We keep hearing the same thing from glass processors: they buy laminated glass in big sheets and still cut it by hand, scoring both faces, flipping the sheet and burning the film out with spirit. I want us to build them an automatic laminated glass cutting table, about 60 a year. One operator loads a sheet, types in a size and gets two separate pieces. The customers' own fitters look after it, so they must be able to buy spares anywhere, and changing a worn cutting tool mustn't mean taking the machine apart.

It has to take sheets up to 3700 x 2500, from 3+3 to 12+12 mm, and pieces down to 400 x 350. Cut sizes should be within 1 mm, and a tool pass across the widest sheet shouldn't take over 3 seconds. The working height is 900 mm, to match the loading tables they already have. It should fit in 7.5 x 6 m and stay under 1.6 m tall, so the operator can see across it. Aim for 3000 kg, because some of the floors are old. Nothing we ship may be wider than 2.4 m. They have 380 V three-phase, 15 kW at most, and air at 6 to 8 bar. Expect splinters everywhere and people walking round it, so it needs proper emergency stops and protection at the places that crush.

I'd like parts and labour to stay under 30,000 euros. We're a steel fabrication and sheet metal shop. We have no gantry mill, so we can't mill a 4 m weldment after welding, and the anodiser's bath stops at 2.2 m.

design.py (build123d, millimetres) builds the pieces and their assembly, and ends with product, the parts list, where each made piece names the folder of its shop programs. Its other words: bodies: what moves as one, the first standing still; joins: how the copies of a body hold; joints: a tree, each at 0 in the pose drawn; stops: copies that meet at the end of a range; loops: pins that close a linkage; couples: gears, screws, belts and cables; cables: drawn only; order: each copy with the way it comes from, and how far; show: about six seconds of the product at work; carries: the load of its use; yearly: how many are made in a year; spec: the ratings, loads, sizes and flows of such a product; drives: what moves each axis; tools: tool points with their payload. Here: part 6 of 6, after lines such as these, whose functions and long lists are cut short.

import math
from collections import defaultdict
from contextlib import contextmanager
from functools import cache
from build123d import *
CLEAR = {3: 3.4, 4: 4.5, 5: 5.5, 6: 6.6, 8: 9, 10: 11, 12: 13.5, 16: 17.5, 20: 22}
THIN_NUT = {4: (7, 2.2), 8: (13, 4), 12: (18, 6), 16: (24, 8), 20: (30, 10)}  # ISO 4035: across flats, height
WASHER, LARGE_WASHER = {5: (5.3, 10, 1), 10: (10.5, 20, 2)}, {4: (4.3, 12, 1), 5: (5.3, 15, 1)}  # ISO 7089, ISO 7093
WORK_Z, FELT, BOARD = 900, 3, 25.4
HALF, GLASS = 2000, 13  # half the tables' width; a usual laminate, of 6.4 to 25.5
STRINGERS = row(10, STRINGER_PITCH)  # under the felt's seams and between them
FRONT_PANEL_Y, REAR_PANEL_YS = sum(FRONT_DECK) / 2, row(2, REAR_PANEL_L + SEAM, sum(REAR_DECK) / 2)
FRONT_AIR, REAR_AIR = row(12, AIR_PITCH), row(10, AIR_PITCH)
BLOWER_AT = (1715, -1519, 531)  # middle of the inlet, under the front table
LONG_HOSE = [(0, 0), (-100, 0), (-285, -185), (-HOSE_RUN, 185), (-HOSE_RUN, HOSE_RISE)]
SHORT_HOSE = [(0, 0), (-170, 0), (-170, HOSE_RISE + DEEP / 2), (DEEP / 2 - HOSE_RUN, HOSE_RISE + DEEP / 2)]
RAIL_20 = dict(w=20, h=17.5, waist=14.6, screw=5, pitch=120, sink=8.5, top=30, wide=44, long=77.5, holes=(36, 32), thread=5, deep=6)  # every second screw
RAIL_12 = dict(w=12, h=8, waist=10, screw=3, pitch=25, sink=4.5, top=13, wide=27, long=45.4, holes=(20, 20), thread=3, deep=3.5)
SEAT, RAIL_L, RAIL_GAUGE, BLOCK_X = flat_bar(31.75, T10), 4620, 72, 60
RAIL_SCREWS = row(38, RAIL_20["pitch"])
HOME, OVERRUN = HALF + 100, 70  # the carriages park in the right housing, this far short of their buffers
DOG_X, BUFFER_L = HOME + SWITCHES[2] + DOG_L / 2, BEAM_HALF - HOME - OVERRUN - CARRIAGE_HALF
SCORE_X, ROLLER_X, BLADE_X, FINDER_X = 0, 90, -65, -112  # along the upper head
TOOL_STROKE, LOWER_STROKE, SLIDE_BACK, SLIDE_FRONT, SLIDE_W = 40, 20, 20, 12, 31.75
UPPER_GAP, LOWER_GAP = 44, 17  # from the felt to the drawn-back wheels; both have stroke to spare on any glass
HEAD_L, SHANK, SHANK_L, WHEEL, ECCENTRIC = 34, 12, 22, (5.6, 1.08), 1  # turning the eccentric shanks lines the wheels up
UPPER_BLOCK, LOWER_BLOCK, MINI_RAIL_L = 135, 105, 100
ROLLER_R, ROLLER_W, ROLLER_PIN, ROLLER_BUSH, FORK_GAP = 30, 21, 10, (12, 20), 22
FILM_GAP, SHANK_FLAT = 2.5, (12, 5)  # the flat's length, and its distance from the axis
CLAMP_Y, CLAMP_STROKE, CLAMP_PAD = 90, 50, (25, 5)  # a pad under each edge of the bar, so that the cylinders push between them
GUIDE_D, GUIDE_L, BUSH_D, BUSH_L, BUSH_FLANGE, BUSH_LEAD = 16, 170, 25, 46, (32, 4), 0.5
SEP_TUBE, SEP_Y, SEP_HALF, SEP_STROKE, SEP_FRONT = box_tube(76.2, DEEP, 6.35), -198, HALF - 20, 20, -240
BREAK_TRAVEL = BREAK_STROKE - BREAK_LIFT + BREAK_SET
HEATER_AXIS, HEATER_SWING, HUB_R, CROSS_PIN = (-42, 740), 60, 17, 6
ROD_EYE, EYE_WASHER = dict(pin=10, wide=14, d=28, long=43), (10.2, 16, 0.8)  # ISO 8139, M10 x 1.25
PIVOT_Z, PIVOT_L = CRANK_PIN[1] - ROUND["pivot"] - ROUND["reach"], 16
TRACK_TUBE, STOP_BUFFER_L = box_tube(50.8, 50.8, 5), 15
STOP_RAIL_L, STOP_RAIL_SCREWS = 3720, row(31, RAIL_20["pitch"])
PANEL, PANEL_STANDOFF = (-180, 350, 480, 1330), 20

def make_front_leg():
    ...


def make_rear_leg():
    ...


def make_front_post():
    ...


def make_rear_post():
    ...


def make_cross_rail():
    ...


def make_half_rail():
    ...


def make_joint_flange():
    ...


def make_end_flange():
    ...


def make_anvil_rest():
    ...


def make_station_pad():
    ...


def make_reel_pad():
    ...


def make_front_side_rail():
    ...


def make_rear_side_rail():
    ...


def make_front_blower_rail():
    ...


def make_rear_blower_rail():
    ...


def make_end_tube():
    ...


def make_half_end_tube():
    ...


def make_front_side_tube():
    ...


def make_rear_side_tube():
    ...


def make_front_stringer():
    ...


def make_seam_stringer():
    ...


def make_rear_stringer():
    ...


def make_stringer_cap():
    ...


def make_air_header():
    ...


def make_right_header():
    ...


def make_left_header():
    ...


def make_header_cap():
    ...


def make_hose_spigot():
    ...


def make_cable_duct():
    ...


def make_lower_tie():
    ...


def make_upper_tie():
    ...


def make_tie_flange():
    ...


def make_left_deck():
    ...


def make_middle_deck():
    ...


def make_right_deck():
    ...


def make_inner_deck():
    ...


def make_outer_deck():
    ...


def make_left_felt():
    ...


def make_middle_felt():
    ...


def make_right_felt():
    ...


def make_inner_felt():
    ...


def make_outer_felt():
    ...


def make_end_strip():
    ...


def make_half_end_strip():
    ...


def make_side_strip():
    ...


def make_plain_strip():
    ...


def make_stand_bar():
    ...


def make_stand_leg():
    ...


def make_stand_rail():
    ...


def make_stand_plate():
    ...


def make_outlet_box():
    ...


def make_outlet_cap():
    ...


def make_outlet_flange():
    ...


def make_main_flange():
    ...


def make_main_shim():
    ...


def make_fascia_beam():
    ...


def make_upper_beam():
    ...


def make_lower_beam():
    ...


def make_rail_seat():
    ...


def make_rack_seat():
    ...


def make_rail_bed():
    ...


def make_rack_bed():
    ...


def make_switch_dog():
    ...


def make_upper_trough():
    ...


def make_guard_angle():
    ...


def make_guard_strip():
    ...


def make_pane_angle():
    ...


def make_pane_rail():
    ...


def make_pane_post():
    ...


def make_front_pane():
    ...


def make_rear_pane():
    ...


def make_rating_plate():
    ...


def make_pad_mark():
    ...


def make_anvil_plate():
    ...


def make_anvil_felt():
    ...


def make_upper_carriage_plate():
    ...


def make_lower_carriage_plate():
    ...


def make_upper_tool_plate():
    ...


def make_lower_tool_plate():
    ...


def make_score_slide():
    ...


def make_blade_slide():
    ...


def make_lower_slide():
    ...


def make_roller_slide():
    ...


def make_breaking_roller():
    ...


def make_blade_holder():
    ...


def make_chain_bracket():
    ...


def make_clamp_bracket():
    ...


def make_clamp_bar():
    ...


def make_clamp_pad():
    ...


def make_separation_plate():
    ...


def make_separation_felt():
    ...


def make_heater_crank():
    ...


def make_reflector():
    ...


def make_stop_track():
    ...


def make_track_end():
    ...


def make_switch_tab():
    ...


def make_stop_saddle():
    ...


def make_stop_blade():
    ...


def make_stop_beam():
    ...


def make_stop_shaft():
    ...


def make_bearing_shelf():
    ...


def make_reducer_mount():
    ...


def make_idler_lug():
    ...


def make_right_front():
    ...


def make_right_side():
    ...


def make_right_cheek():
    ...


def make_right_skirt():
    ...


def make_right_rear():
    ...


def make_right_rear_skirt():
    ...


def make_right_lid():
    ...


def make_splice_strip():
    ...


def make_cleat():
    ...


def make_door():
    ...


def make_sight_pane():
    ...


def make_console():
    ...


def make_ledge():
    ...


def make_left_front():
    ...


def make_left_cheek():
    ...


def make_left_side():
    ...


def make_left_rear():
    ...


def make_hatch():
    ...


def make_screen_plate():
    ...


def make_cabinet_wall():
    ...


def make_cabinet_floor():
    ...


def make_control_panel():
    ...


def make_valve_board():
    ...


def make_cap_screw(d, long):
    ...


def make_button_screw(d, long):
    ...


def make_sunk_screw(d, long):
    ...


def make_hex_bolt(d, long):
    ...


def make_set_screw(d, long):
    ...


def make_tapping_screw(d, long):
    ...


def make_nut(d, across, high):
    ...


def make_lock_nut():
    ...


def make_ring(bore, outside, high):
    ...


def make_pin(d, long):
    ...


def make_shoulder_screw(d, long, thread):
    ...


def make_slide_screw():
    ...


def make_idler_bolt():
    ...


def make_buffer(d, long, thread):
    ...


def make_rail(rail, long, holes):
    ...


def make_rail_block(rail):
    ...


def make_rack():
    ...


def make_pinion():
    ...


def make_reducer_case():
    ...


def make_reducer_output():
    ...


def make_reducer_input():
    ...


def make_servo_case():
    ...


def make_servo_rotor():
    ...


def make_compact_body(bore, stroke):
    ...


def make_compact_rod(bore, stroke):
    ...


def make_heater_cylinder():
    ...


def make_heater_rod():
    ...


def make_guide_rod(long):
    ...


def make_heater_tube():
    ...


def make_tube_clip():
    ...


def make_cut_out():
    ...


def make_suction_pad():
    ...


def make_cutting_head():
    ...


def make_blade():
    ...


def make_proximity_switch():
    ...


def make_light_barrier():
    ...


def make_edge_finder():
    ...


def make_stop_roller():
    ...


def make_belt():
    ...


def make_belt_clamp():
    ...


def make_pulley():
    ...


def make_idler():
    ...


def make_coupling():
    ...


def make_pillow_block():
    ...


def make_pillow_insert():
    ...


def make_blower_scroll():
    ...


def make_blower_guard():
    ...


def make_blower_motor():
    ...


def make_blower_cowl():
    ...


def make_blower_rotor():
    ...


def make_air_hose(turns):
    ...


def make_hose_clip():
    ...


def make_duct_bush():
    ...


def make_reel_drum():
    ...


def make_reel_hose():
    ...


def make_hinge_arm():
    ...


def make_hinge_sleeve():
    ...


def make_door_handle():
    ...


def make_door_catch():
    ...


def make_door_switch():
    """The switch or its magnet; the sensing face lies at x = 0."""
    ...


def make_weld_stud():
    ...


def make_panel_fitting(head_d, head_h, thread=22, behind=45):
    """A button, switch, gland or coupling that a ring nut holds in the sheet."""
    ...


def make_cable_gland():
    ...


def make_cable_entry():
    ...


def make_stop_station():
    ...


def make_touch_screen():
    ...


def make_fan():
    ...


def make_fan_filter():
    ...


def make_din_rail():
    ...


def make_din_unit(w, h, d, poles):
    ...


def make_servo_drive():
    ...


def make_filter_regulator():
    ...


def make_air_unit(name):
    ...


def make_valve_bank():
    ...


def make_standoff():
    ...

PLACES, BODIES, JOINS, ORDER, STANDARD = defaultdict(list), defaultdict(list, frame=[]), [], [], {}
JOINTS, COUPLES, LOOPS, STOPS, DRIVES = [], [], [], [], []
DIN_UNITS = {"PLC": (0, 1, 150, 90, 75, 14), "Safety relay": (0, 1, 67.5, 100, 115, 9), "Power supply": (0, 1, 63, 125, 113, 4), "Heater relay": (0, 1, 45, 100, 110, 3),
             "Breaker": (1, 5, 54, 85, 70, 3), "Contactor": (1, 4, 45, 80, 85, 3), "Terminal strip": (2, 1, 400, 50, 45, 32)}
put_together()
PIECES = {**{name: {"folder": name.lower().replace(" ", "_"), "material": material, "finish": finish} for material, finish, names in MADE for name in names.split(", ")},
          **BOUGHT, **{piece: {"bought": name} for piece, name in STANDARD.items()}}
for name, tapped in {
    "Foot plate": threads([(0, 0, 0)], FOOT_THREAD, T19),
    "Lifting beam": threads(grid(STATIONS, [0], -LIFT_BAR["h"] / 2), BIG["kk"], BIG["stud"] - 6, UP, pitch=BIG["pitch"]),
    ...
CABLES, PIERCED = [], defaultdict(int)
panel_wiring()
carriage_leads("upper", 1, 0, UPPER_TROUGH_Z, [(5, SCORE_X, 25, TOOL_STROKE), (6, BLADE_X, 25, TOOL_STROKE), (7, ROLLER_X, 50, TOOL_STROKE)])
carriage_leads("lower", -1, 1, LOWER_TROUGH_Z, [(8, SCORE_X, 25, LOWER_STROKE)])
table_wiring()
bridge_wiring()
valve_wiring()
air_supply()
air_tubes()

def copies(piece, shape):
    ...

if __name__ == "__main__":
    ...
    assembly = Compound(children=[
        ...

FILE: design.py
        *copies("Heater crank", make_heater_crank()),  # Heater crank
        *copies("Slide screw", make_slide_screw()),  # Slide screw
        *copies("Reflector", make_reflector()),  # Reflector
        *copies("Cut-out", make_cut_out()),  # Cut-out
        *copies("Nut M5", make_nut(5, 8, 4.7)),  # Nut M5
        *copies("Tube clip", make_tube_clip()),  # Tube clip
        *copies("Heater tube", make_heater_tube()),  # Heater tube
        *copies("Eye washer", make_ring(*EYE_WASHER)),  # Eye washer
        *copies("Heater cylinder", make_heater_cylinder()),  # Heater cylinder
        *copies("Heater rod", make_heater_rod()),  # Heater rod
        *copies("Pivot screw", make_shoulder_screw(8, PIVOT_L, 6)),  # Pivot screw
        *copies("Crank screw", make_shoulder_screw(ROD_EYE["pin"], PIVOT_L, 8)),  # Crank screw
        *copies("Separation plate", make_separation_plate()),  # Separation plate
        *copies("Suction pad", make_suction_pad()),  # Suction pad
        *copies("Separation felt", make_separation_felt()),  # Separation felt
        *copies("Lower beam", make_lower_beam()),  # Lower beam
        *copies("Main flange", make_main_flange()),  # Main flange
        *copies("Rail seat", make_rail_seat()),  # Rail seat
        *copies("Rack seat", make_rack_seat()),  # Rack seat
        *copies("Switch dog", make_switch_dog()),  # Switch dog
        *copies("Rail bed", make_rail_bed()),  # Rail bed
        *copies("Rack bed", make_rack_bed()),  # Rack bed
        *copies("Carriage rail", make_rail(RAIL_20, RAIL_L, len(RAIL_SCREWS))),  # Carriage rail
        *copies("Carriage block", make_rail_block(RAIL_20)),  # Carriage block
        *copies("Rack", make_rack()),  # Rack
        *copies("Carriage buffer", make_buffer(30, BUFFER_L, 8)),  # Carriage buffer
        *copies("Lower carriage plate", make_lower_carriage_plate()),  # Lower carriage plate
        *copies("Reducer 3 to 1 case", make_reducer_case()),  # Reducer 3 to 1 case
        *copies("Reducer 3 to 1 output", make_reducer_output()),  # Reducer 3 to 1 output
        *copies("Reducer 3 to 1 input", make_reducer_input()),  # Reducer 3 to 1 input
        *copies("Servo motor", make_servo_case()),  # Servo motor
        *copies("Servo rotor", make_servo_rotor()),  # Servo rotor
        *copies("Pinion", make_pinion()),  # Pinion
        *copies("Pinion washer", make_ring(CLEAR[6], 24, 2)),  # Pinion washer
        *copies("Lower tool plate", make_lower_tool_plate()),  # Lower tool plate
        *copies("Slide rail", make_rail(RAIL_12, MINI_RAIL_L, 4)),  # Slide rail
        *copies("Lower tool cylinder", make_compact_body(25, LOWER_STROKE)),  # Lower tool cylinder
        *copies("Lower tool rod", make_compact_rod(25, LOWER_STROKE)),  # Lower tool rod
        *copies("Slide block", make_rail_block(RAIL_12)),  # Slide block
        *copies("Rod nut M8", make_nut(8, *THIN_NUT[8])),  # Rod nut M8
        *copies("Lower slide", make_lower_slide()),  # Lower slide
        *copies("Cutting head", make_cutting_head()),  # Cutting head
        *copies("Proximity switch", make_proximity_switch()),  # Proximity switch
        *copies("Switch nut", make_nut(12, *THIN_NUT[12])),  # Switch nut
        *copies("Chain bracket", make_chain_bracket()),  # Chain bracket
        *copies("Washer M5", make_ring(*WASHER[5])),  # Washer M5
        *copies("Main shim", make_main_shim()),  # Main shim
        *copies("Anvil plate", make_anvil_plate()),  # Anvil plate
        *copies("Anvil felt", make_anvil_felt()),  # Anvil felt
        *copies("Fascia beam", make_fascia_beam()),  # Fascia beam
        *copies("Guard angle", make_guard_angle()),  # Guard angle
        *copies("Pane angle", make_pane_angle()),  # Pane angle
        *copies("Clamp bracket", make_clamp_bracket()),  # Clamp bracket
        *copies("Clamp cylinder", make_compact_body(63, CLAMP_STROKE)),  # Clamp cylinder
        *copies("Clamp rod", make_compact_rod(63, CLAMP_STROKE)),  # Clamp rod
        *copies("Clamp bar", make_clamp_bar()),  # Clamp bar
        *copies("Guide rod", make_guide_rod(GUIDE_L)),  # Guide rod
        *copies("Clamp pad", make_clamp_pad()),  # Clamp pad
        *copies("Guard strip", make_guard_strip()),  # Guard strip
        *copies("Rating plate", make_rating_plate()),  # Rating plate
        *copies("Pad mark", make_pad_mark()),  # Pad mark
        *copies("Front pane", make_front_pane()),  # Front pane
        *copies("Large washer M4", make_ring(*LARGE_WASHER[4])),  # Large washer M4
        *copies("Upper beam", make_upper_beam()),  # Upper beam
        *copies("Upper trough", make_upper_trough()),  # Upper trough
        *copies("Pane post", make_pane_post()),  # Pane post
        *copies("Pane rail", make_pane_rail()),  # Pane rail
        *copies("Upper carriage plate", make_upper_carriage_plate()),  # Upper carriage plate
        *copies("Upper tool plate", make_upper_tool_plate()),  # Upper tool plate
        *copies("Tool cylinder", make_compact_body(25, TOOL_STROKE)),  # Tool cylinder
        *copies("Tool rod", make_compact_rod(25, TOOL_STROKE)),  # Tool rod
        *copies("Score slide", make_score_slide()),  # Score slide
        *copies("Blade slide", make_blade_slide()),  # Blade slide
        *copies("Blade holder", make_blade_holder()),  # Blade holder
        *copies("Blade", make_blade()),  # Blade
        *copies("Roller cylinder", make_compact_body(50, TOOL_STROKE)),  # Roller cylinder
        *copies("Roller rod", make_compact_rod(50, TOOL_STROKE)),  # Roller rod
        *copies("Rod nut M12", make_nut(12, *THIN_NUT[12])),  # Rod nut M12
        *copies("Roller slide", make_roller_slide()),  # Roller slide
        *copies("Breaking roller", make_breaking_roller()),  # Breaking roller
        *copies("Roller bush", make_ring(ROLLER_PIN + 0.05, *ROLLER_BUSH)),  # Roller bush
        *copies("Roller pin", make_pin(ROLLER_PIN, 2 * SLIDE_BACK)),  # Roller pin
        *copies("Edge finder", make_edge_finder()),  # Edge finder
        *copies("Rear pane", make_rear_pane()),  # Rear pane
        *copies("Light barrier", make_light_barrier()),  # Light barrier
        *copies("Filter regulator", make_filter_regulator()),  # Filter regulator
        *copies("Dump valve", make_air_unit("Dump valve")),  # Dump valve
        *copies("Oil tank", make_air_unit("Oil tank")),  # Oil tank
        *copies("Valve bank", make_valve_bank()),  # Valve bank
        *copies("Pressure regulator", make_air_unit("Pressure regulator")),  # Pressure regulator
        *copies("Vacuum ejector", make_air_unit("Vacuum ejector")),  # Vacuum ejector
        *copies("Right front", make_right_front()),  # Right front
        *copies("Right cheek", make_right_cheek()),  # Right cheek
        *copies("Right side", make_right_side()),  # Right side
        *copies("Right skirt", make_right_skirt()),  # Right skirt
        *copies("Splice strip", make_splice_strip()),  # Splice strip
        *copies("Cleat", make_cleat()),  # Cleat
        *copies("Right rear", make_right_rear()),  # Right rear
        *copies("Right rear skirt", make_right_rear_skirt()),  # Right rear skirt
        *copies("Right lid", make_right_lid()),  # Right lid
        *copies("Hinge arm", make_hinge_arm()),  # Hinge arm
        *copies("Hinge sleeve", make_hinge_sleeve()),  # Hinge sleeve
        *copies("Door", make_door()),  # Door
        *copies("Door handle", make_door_handle()),  # Door handle
        *copies("Weld stud", make_weld_stud()),  # Weld stud
        *copies("Door magnet", make_door_switch()),  # Door magnet
        *copies("Door switch", make_door_switch()),  # Door switch
        *copies("Door catch", make_door_catch()),  # Door catch
        *copies("Sight pane", make_sight_pane()),  # Sight pane
        *copies("Nut M4", make_nut(4, *THIN_NUT[4])),  # Nut M4
        *copies("Emergency stop", make_panel_fitting(40, 26)),  # Emergency stop
        *copies("Ring nut M22", make_nut(22, 26, 5)),  # Ring nut M22
        *copies("Air coupling", make_panel_fitting(26, 34, behind=30)),  # Air coupling
        *copies("Release valve", make_panel_fitting(30, 20)),  # Release valve
        *copies("Large washer M5", make_ring(*LARGE_WASHER[5])),  # Large washer M5
        *copies("Left side", make_left_side()),  # Left side
        *copies("Left front", make_left_front()),  # Left front
        *copies("Ledge", make_ledge()),  # Ledge
        *copies("Console", make_console()),  # Console
        *copies("Screen plate", make_screen_plate()),  # Screen plate
        *copies("Left cheek", make_left_cheek()),  # Left cheek
        *copies("Cabinet wall", make_cabinet_wall()),  # Cabinet wall
        *copies("Panel spacer", make_ring(8, 16, PANEL_STANDOFF)),  # Panel spacer
        *copies("Cabinet floor", make_cabinet_floor()),  # Cabinet floor
        *copies("Left rear", make_left_rear()),  # Left rear
        *copies("Cable entry", make_cable_entry()),  # Cable entry
        *copies("Cable gland", make_cable_gland()),  # Cable gland
        *copies("Ring nut M32", make_nut(32, 38, 5)),  # Ring nut M32
        *copies("Touch screen", make_touch_screen()),  # Touch screen
        *copies("Push button", make_panel_fitting(22, 5)),  # Push button
        *copies("Isolator", make_panel_fitting(48, 24)),  # Isolator
        *copies("Control panel", make_control_panel()),  # Control panel
        *copies("DIN rail", make_din_rail()),  # DIN rail
        *copies("PLC", make_din_unit(*DIN_UNITS["PLC"][2:])),  # PLC
        *copies("Safety relay", make_din_unit(*DIN_UNITS["Safety relay"][2:])),  # Safety relay
        *copies("Power supply", make_din_unit(*DIN_UNITS["Power supply"][2:])),  # Power supply
        *copies("Heater relay", make_din_unit(*DIN_UNITS["Heater relay"][2:])),  # Heater relay
        *copies("Breaker", make_din_unit(*DIN_UNITS["Breaker"][2:])),  # Breaker
        *copies("Contactor", make_din_unit(*DIN_UNITS["Contactor"][2:])),  # Contactor
        *copies("Terminal strip", make_din_unit(*DIN_UNITS["Terminal strip"][2:])),  # Terminal strip
        *copies("Servo drive", make_servo_drive()),  # Servo drive
        *copies("Standoff", make_standoff()),  # Standoff
        *copies("Valve board", make_valve_board()),  # Valve board
        *copies("Hatch", make_hatch()),  # Hatch
        *copies("Fan", make_fan()),  # Fan
        *copies("Fan filter", make_fan_filter()),  # Fan filter
        *copies("Front leg", make_front_leg()),  # Front leg
        *copies("Cross rail", make_cross_rail()),  # Cross rail
        *copies("Front post", make_front_post()),  # Front post
        *copies("Front side rail", make_front_side_rail()),  # Front side rail
        *copies("Front blower rail", make_front_blower_rail()),  # Front blower rail
        *copies("Cable duct", make_cable_duct()),  # Cable duct
        *copies("Duct bush", make_duct_bush()),  # Duct bush
        *copies("Lower tie", make_lower_tie()),  # Lower tie
        *copies("Tie flange", make_tie_flange()),  # Tie flange
        *copies("Upper tie", make_upper_tie()),  # Upper tie
        *copies("Front side tube", make_front_side_tube()),  # Front side tube
        *copies("End tube", make_end_tube()),  # End tube
        *copies("Front stringer", make_front_stringer()),  # Front stringer
        *copies("Seam stringer", make_seam_stringer()),  # Seam stringer
        *copies("Air header", make_air_header()),  # Air header
        *copies("Header cap", make_header_cap()),  # Header cap
        *copies("Hose spigot", make_hose_spigot()),  # Hose spigot
        *copies("Stand bar", make_stand_bar()),  # Stand bar
        *copies("Stand leg", make_stand_leg()),  # Stand leg
        *copies("Stand rail", make_stand_rail()),  # Stand rail
        *copies("Stand plate", make_stand_plate()),  # Stand plate
        *copies("Station pad", make_station_pad()),  # Station pad
        *copies("Stop station", make_stop_station()),  # Stop station
        *copies("Blower scroll", make_blower_scroll()),  # Blower scroll
        *copies("Blower guard", make_blower_guard()),  # Blower guard
        *copies("Blower cowl", make_blower_cowl()),  # Blower cowl
        *copies("Blower motor", make_blower_motor()),  # Blower motor
        *copies("Blower rotor", make_blower_rotor()),  # Blower rotor
        *copies("Lock nut", make_lock_nut()),  # Lock nut
        *copies("Outlet box", make_outlet_box()),  # Outlet box
        *copies("Outlet flange", make_outlet_flange()),  # Outlet flange
        *copies("Outlet cap", make_outlet_cap()),  # Outlet cap
        *copies("Long air hose", make_air_hose(LONG_HOSE)),  # Long air hose
        *copies("Hose clip", make_hose_clip()),  # Hose clip
        *copies("Short air hose", make_air_hose(SHORT_HOSE)),  # Short air hose
        *copies("Left deck", make_left_deck()),  # Left deck
        *copies("Middle deck", make_middle_deck()),  # Middle deck
        *copies("Right deck", make_right_deck()),  # Right deck
        *copies("Left felt", make_left_felt()),  # Left felt
        *copies("Middle felt", make_middle_felt()),  # Middle felt
        *copies("Right felt", make_right_felt()),  # Right felt
        *copies("End strip", make_end_strip()),  # End strip
        *copies("Side strip", make_side_strip()),  # Side strip
        *copies("Washer M10", make_ring(*WASHER[10])),  # Washer M10
        *copies("Rear leg", make_rear_leg()),  # Rear leg
        *copies("Half rail", make_half_rail()),  # Half rail
        *copies("Joint flange", make_joint_flange()),  # Joint flange
        *copies("Rear side rail", make_rear_side_rail()),  # Rear side rail
        *copies("Rear side tube", make_rear_side_tube()),  # Rear side tube
        *copies("Half end tube", make_half_end_tube()),  # Half end tube
        *copies("End flange", make_end_flange()),  # End flange
        *copies("Anvil rest", make_anvil_rest()),  # Anvil rest
        *copies("Rear stringer", make_rear_stringer()),  # Rear stringer
        *copies("Stringer cap", make_stringer_cap()),  # Stringer cap
        *copies("Stop track", make_stop_track()),  # Stop track
        *copies("Track end", make_track_end()),  # Track end
        *copies("Idler lug", make_idler_lug()),  # Idler lug
        *copies("Bearing shelf", make_bearing_shelf()),  # Bearing shelf
        *copies("Left header", make_left_header()),  # Left header
        *copies("Reducer mount", make_reducer_mount()),  # Reducer mount
        *copies("Switch tab", make_switch_tab()),  # Switch tab
        *copies("Rear post", make_rear_post()),  # Rear post
        *copies("Rear blower rail", make_rear_blower_rail()),  # Rear blower rail
        *copies("Right header", make_right_header()),  # Right header
        *copies("Reel pad", make_reel_pad()),  # Reel pad
        *copies("Nut M10", make_nut(10, 16, 8.4)),  # Nut M10
        *copies("Reducer 10 to 1 case", make_reducer_case()),  # Reducer 10 to 1 case
        *copies("Reducer 10 to 1 output", make_reducer_output()),  # Reducer 10 to 1 output
        *copies("Reducer 10 to 1 input", make_reducer_input()),  # Reducer 10 to 1 input
        *copies("Stop shaft", make_stop_shaft()),  # Stop shaft
        *copies("Pillow block", make_pillow_block()),  # Pillow block
        *copies("Pillow insert", make_pillow_insert()),  # Pillow insert
        *copies("Pulley", make_pulley()),  # Pulley
        *copies("Coupling", make_coupling()),  # Coupling
        *copies("Stop rail", make_rail(RAIL_20, STOP_RAIL_L, len(STOP_RAIL_SCREWS))),  # Stop rail
        *copies("Stop block", make_rail_block(RAIL_20)),  # Stop block
        *copies("Stop buffer", make_buffer(20, STOP_BUFFER_L, 6)),  # Stop buffer
        *copies("Idler", make_idler()),  # Idler
        *copies("Idler bolt", make_idler_bolt()),  # Idler bolt
        *copies("Stop saddle", make_stop_saddle()),  # Stop saddle
        *copies("Stop blade", make_stop_blade()),  # Stop blade
        *copies("Belt clamp", make_belt_clamp()),  # Belt clamp
        *copies("Belt", make_belt()),  # Belt
        *copies("Reel drum", make_reel_drum()),  # Reel drum
        *copies("Reel hose", make_reel_hose()),  # Reel hose
        *copies("Inner deck", make_inner_deck()),  # Inner deck
        *copies("Outer deck", make_outer_deck()),  # Outer deck
        *copies("Inner felt", make_inner_felt()),  # Inner felt
        *copies("Outer felt", make_outer_felt()),  # Outer felt
        *copies("Half end strip", make_half_end_strip()),  # Half end strip
        *copies("Plain strip", make_plain_strip()),  # Plain strip
        *copies("Stop beam", make_stop_beam()),  # Stop beam
        *copies("Stop roller", make_stop_roller()),  # Stop roller
        *copies("Button screw M4x12", make_button_screw(4, 12)),  # Button screw M4x12
        *copies("Button screw M4x20", make_button_screw(4, 20)),  # Button screw M4x20
        *copies("Button screw M4x6", make_button_screw(4, 6)),  # Button screw M4x6
        *copies("Button screw M4x8", make_button_screw(4, 8)),  # Button screw M4x8
        *copies("Button screw M5x10", make_button_screw(5, 10)),  # Button screw M5x10
        *copies("Button screw M5x12", make_button_screw(5, 12)),  # Button screw M5x12
        *copies("Button screw M5x16", make_button_screw(5, 16)),  # Button screw M5x16
        *copies("Cap screw M10x25", make_cap_screw(10, 25)),  # Cap screw M10x25
        *copies("Cap screw M10x30", make_cap_screw(10, 30)),  # Cap screw M10x30
        *copies("Cap screw M10x35", make_cap_screw(10, 35)),  # Cap screw M10x35
        *copies("Cap screw M3x10", make_cap_screw(3, 10)),  # Cap screw M3x10
        *copies("Cap screw M3x20", make_cap_screw(3, 20)),  # Cap screw M3x20
        *copies("Cap screw M3x35", make_cap_screw(3, 35)),  # Cap screw M3x35
        *copies("Cap screw M3x6", make_cap_screw(3, 6)),  # Cap screw M3x6
        *copies("Cap screw M4x10", make_cap_screw(4, 10)),  # Cap screw M4x10
        *copies("Cap screw M4x8", make_cap_screw(4, 8)),  # Cap screw M4x8
        *copies("Cap screw M5x12", make_cap_screw(5, 12)),  # Cap screw M5x12
        *copies("Cap screw M5x16", make_cap_screw(5, 16)),  # Cap screw M5x16
        *copies("Cap screw M5x20", make_cap_screw(5, 20)),  # Cap screw M5x20
        *copies("Cap screw M5x22", make_cap_screw(5, 22)),  # Cap screw M5x22
        *copies("Cap screw M5x25", make_cap_screw(5, 25)),  # Cap screw M5x25
        *copies("Cap screw M6x12", make_cap_screw(6, 12)),  # Cap screw M6x12
        *copies("Cap screw M6x16", make_cap_screw(6, 16)),  # Cap screw M6x16
        *copies("Cap screw M6x20", make_cap_screw(6, 20)),  # Cap screw M6x20
        *copies("Cap screw M6x25", make_cap_screw(6, 25)),  # Cap screw M6x25
        *copies("Cap screw M6x30", make_cap_screw(6, 30)),  # Cap screw M6x30
        *copies("Cap screw M6x35", make_cap_screw(6, 35)),  # Cap screw M6x35
        *copies("Cap screw M8x16", make_cap_screw(8, 16)),  # Cap screw M8x16
        *copies("Cap screw M8x25", make_cap_screw(8, 25)),  # Cap screw M8x25
        *copies("Cap screw M8x30", make_cap_screw(8, 30)),  # Cap screw M8x30
        *copies("Hex bolt M10x25", make_hex_bolt(10, 25)),  # Hex bolt M10x25
        *copies("Hex bolt M16x40", make_hex_bolt(16, 40)),  # Hex bolt M16x40
        *copies("Set screw M5x8", make_set_screw(5, 8)),  # Set screw M5x8
        *copies("Set screw M6x6", make_set_screw(6, 6)),  # Set screw M6x6
        *copies("Sunk screw M10x60", make_sunk_screw(10, 60)),  # Sunk screw M10x60
        *copies("Sunk screw M10x80", make_sunk_screw(10, 80)),  # Sunk screw M10x80
        *copies("Sunk screw M6x20", make_sunk_screw(6, 20)),  # Sunk screw M6x20
        *copies("Tapping screw 2.9x6.5", make_tapping_screw(2.9, 6.5)),  # Tapping screw 2.9x6.5
        *copies("Tapping screw 4.2x25", make_tapping_screw(4.2, 25)),  # Tapping screw 4.2x25
        *copies("Tapping screw 4.2x6.5", make_tapping_screw(4.2, 6.5)),  # Tapping screw 4.2x6.5
        *copies("Tapping screw 4.2x9.5", make_tapping_screw(4.2, 9.5)),  # Tapping screw 4.2x9.5
    ])

product = {
    "name": "CNC-3826 laminated glass cutting table",
    "yearly": 60,
    "pieces": PIECES,
    "bodies": dict(BODIES),
    "joins": JOINS,
    "joints": JOINTS,
    "stops": STOPS,
    "loops": LOOPS,
    "couples": COUPLES,
    "drives": DRIVES,
    "tools": [{"on": "Cutting head-2", "at": [HOME + SCORE_X + ECCENTRIC, 0, WORK_Z + UPPER_GAP], "payload_kg": 15},  # 150 N of scoring force
              {"on": "Cutting head-1", "at": [HOME - ECCENTRIC, 0, WORK_Z - LOWER_GAP], "payload_kg": 15}],
    "cables": CABLES,
    "order": ORDER,
    "carries": [{"on": [f"{name} deck-{k}" for name in ("Inner", "Outer") for k in (1, 2, 3, 4)], "newtons": 5600}],  # the heaviest sheet
    "spec": {"grams": 3000000, "volts": 380, "watts": 15000, "hot": {"Heater tube-1": 600},
             "flows": [{"of": "air", "bar": 0.03, "in": list(BLOWER_AT), "out": [STRINGERS[-1], FRONT_PANEL_Y + FRONT_AIR[0], WORK_Z - FELT - 2], "bore": 4.5}]},
    "show": [  # 6 + 6 glass: gauge, score, break the upper ply, roll the lower one, heat and pull, cut the film, part
        {"move": {"stop": -900, "front blower": 1440, "rear blower": 1440}, "seconds": 1},
        {"move": {"upper score": UPPER_GAP - GLASS, "lower score": LOWER_GAP}, "seconds": 0.3},
        {"move": {"upper carriage": -2 * HOME, "lower carriage": -2 * HOME}, "seconds": 1.5},
        {"move": {"upper score": 0, "lower score": 0, "front clamp": CLAMP_STROKE - GLASS, "rear clamp": CLAMP_STROKE - GLASS}, "seconds": 0.4},
        {"move": {"breaking bar": BREAK_TRAVEL}, "seconds": 0.4},
        {"move": {"breaking bar": 0, "front clamp": 0, "rear clamp": 0, "breaking roller": TOOL_STROKE - GLASS + 1}, "seconds": 0.4},
        {"move": {"upper carriage": 0, "lower carriage": 0}, "seconds": 1.2},
        {"move": {"breaking roller": 0, "rear clamp": CLAMP_STROKE - GLASS, "heater": HEATER_SWING}, "seconds": 0.5},
        {"move": {"separation beam": FILM_GAP, "film blade": TOOL_STROKE}, "seconds": 0.3},
        {"move": {"upper carriage": -2 * HOME}, "seconds": 1.2},
        {"move": {"film blade": 0, "heater": 0, "separation beam": SEP_STROKE, "rear clamp": 0}, "seconds": 0.4},
        {"move": {"upper carriage": 0, "separation beam": 0, "stop": 2000}, "seconds": 1.2},
    ],
}
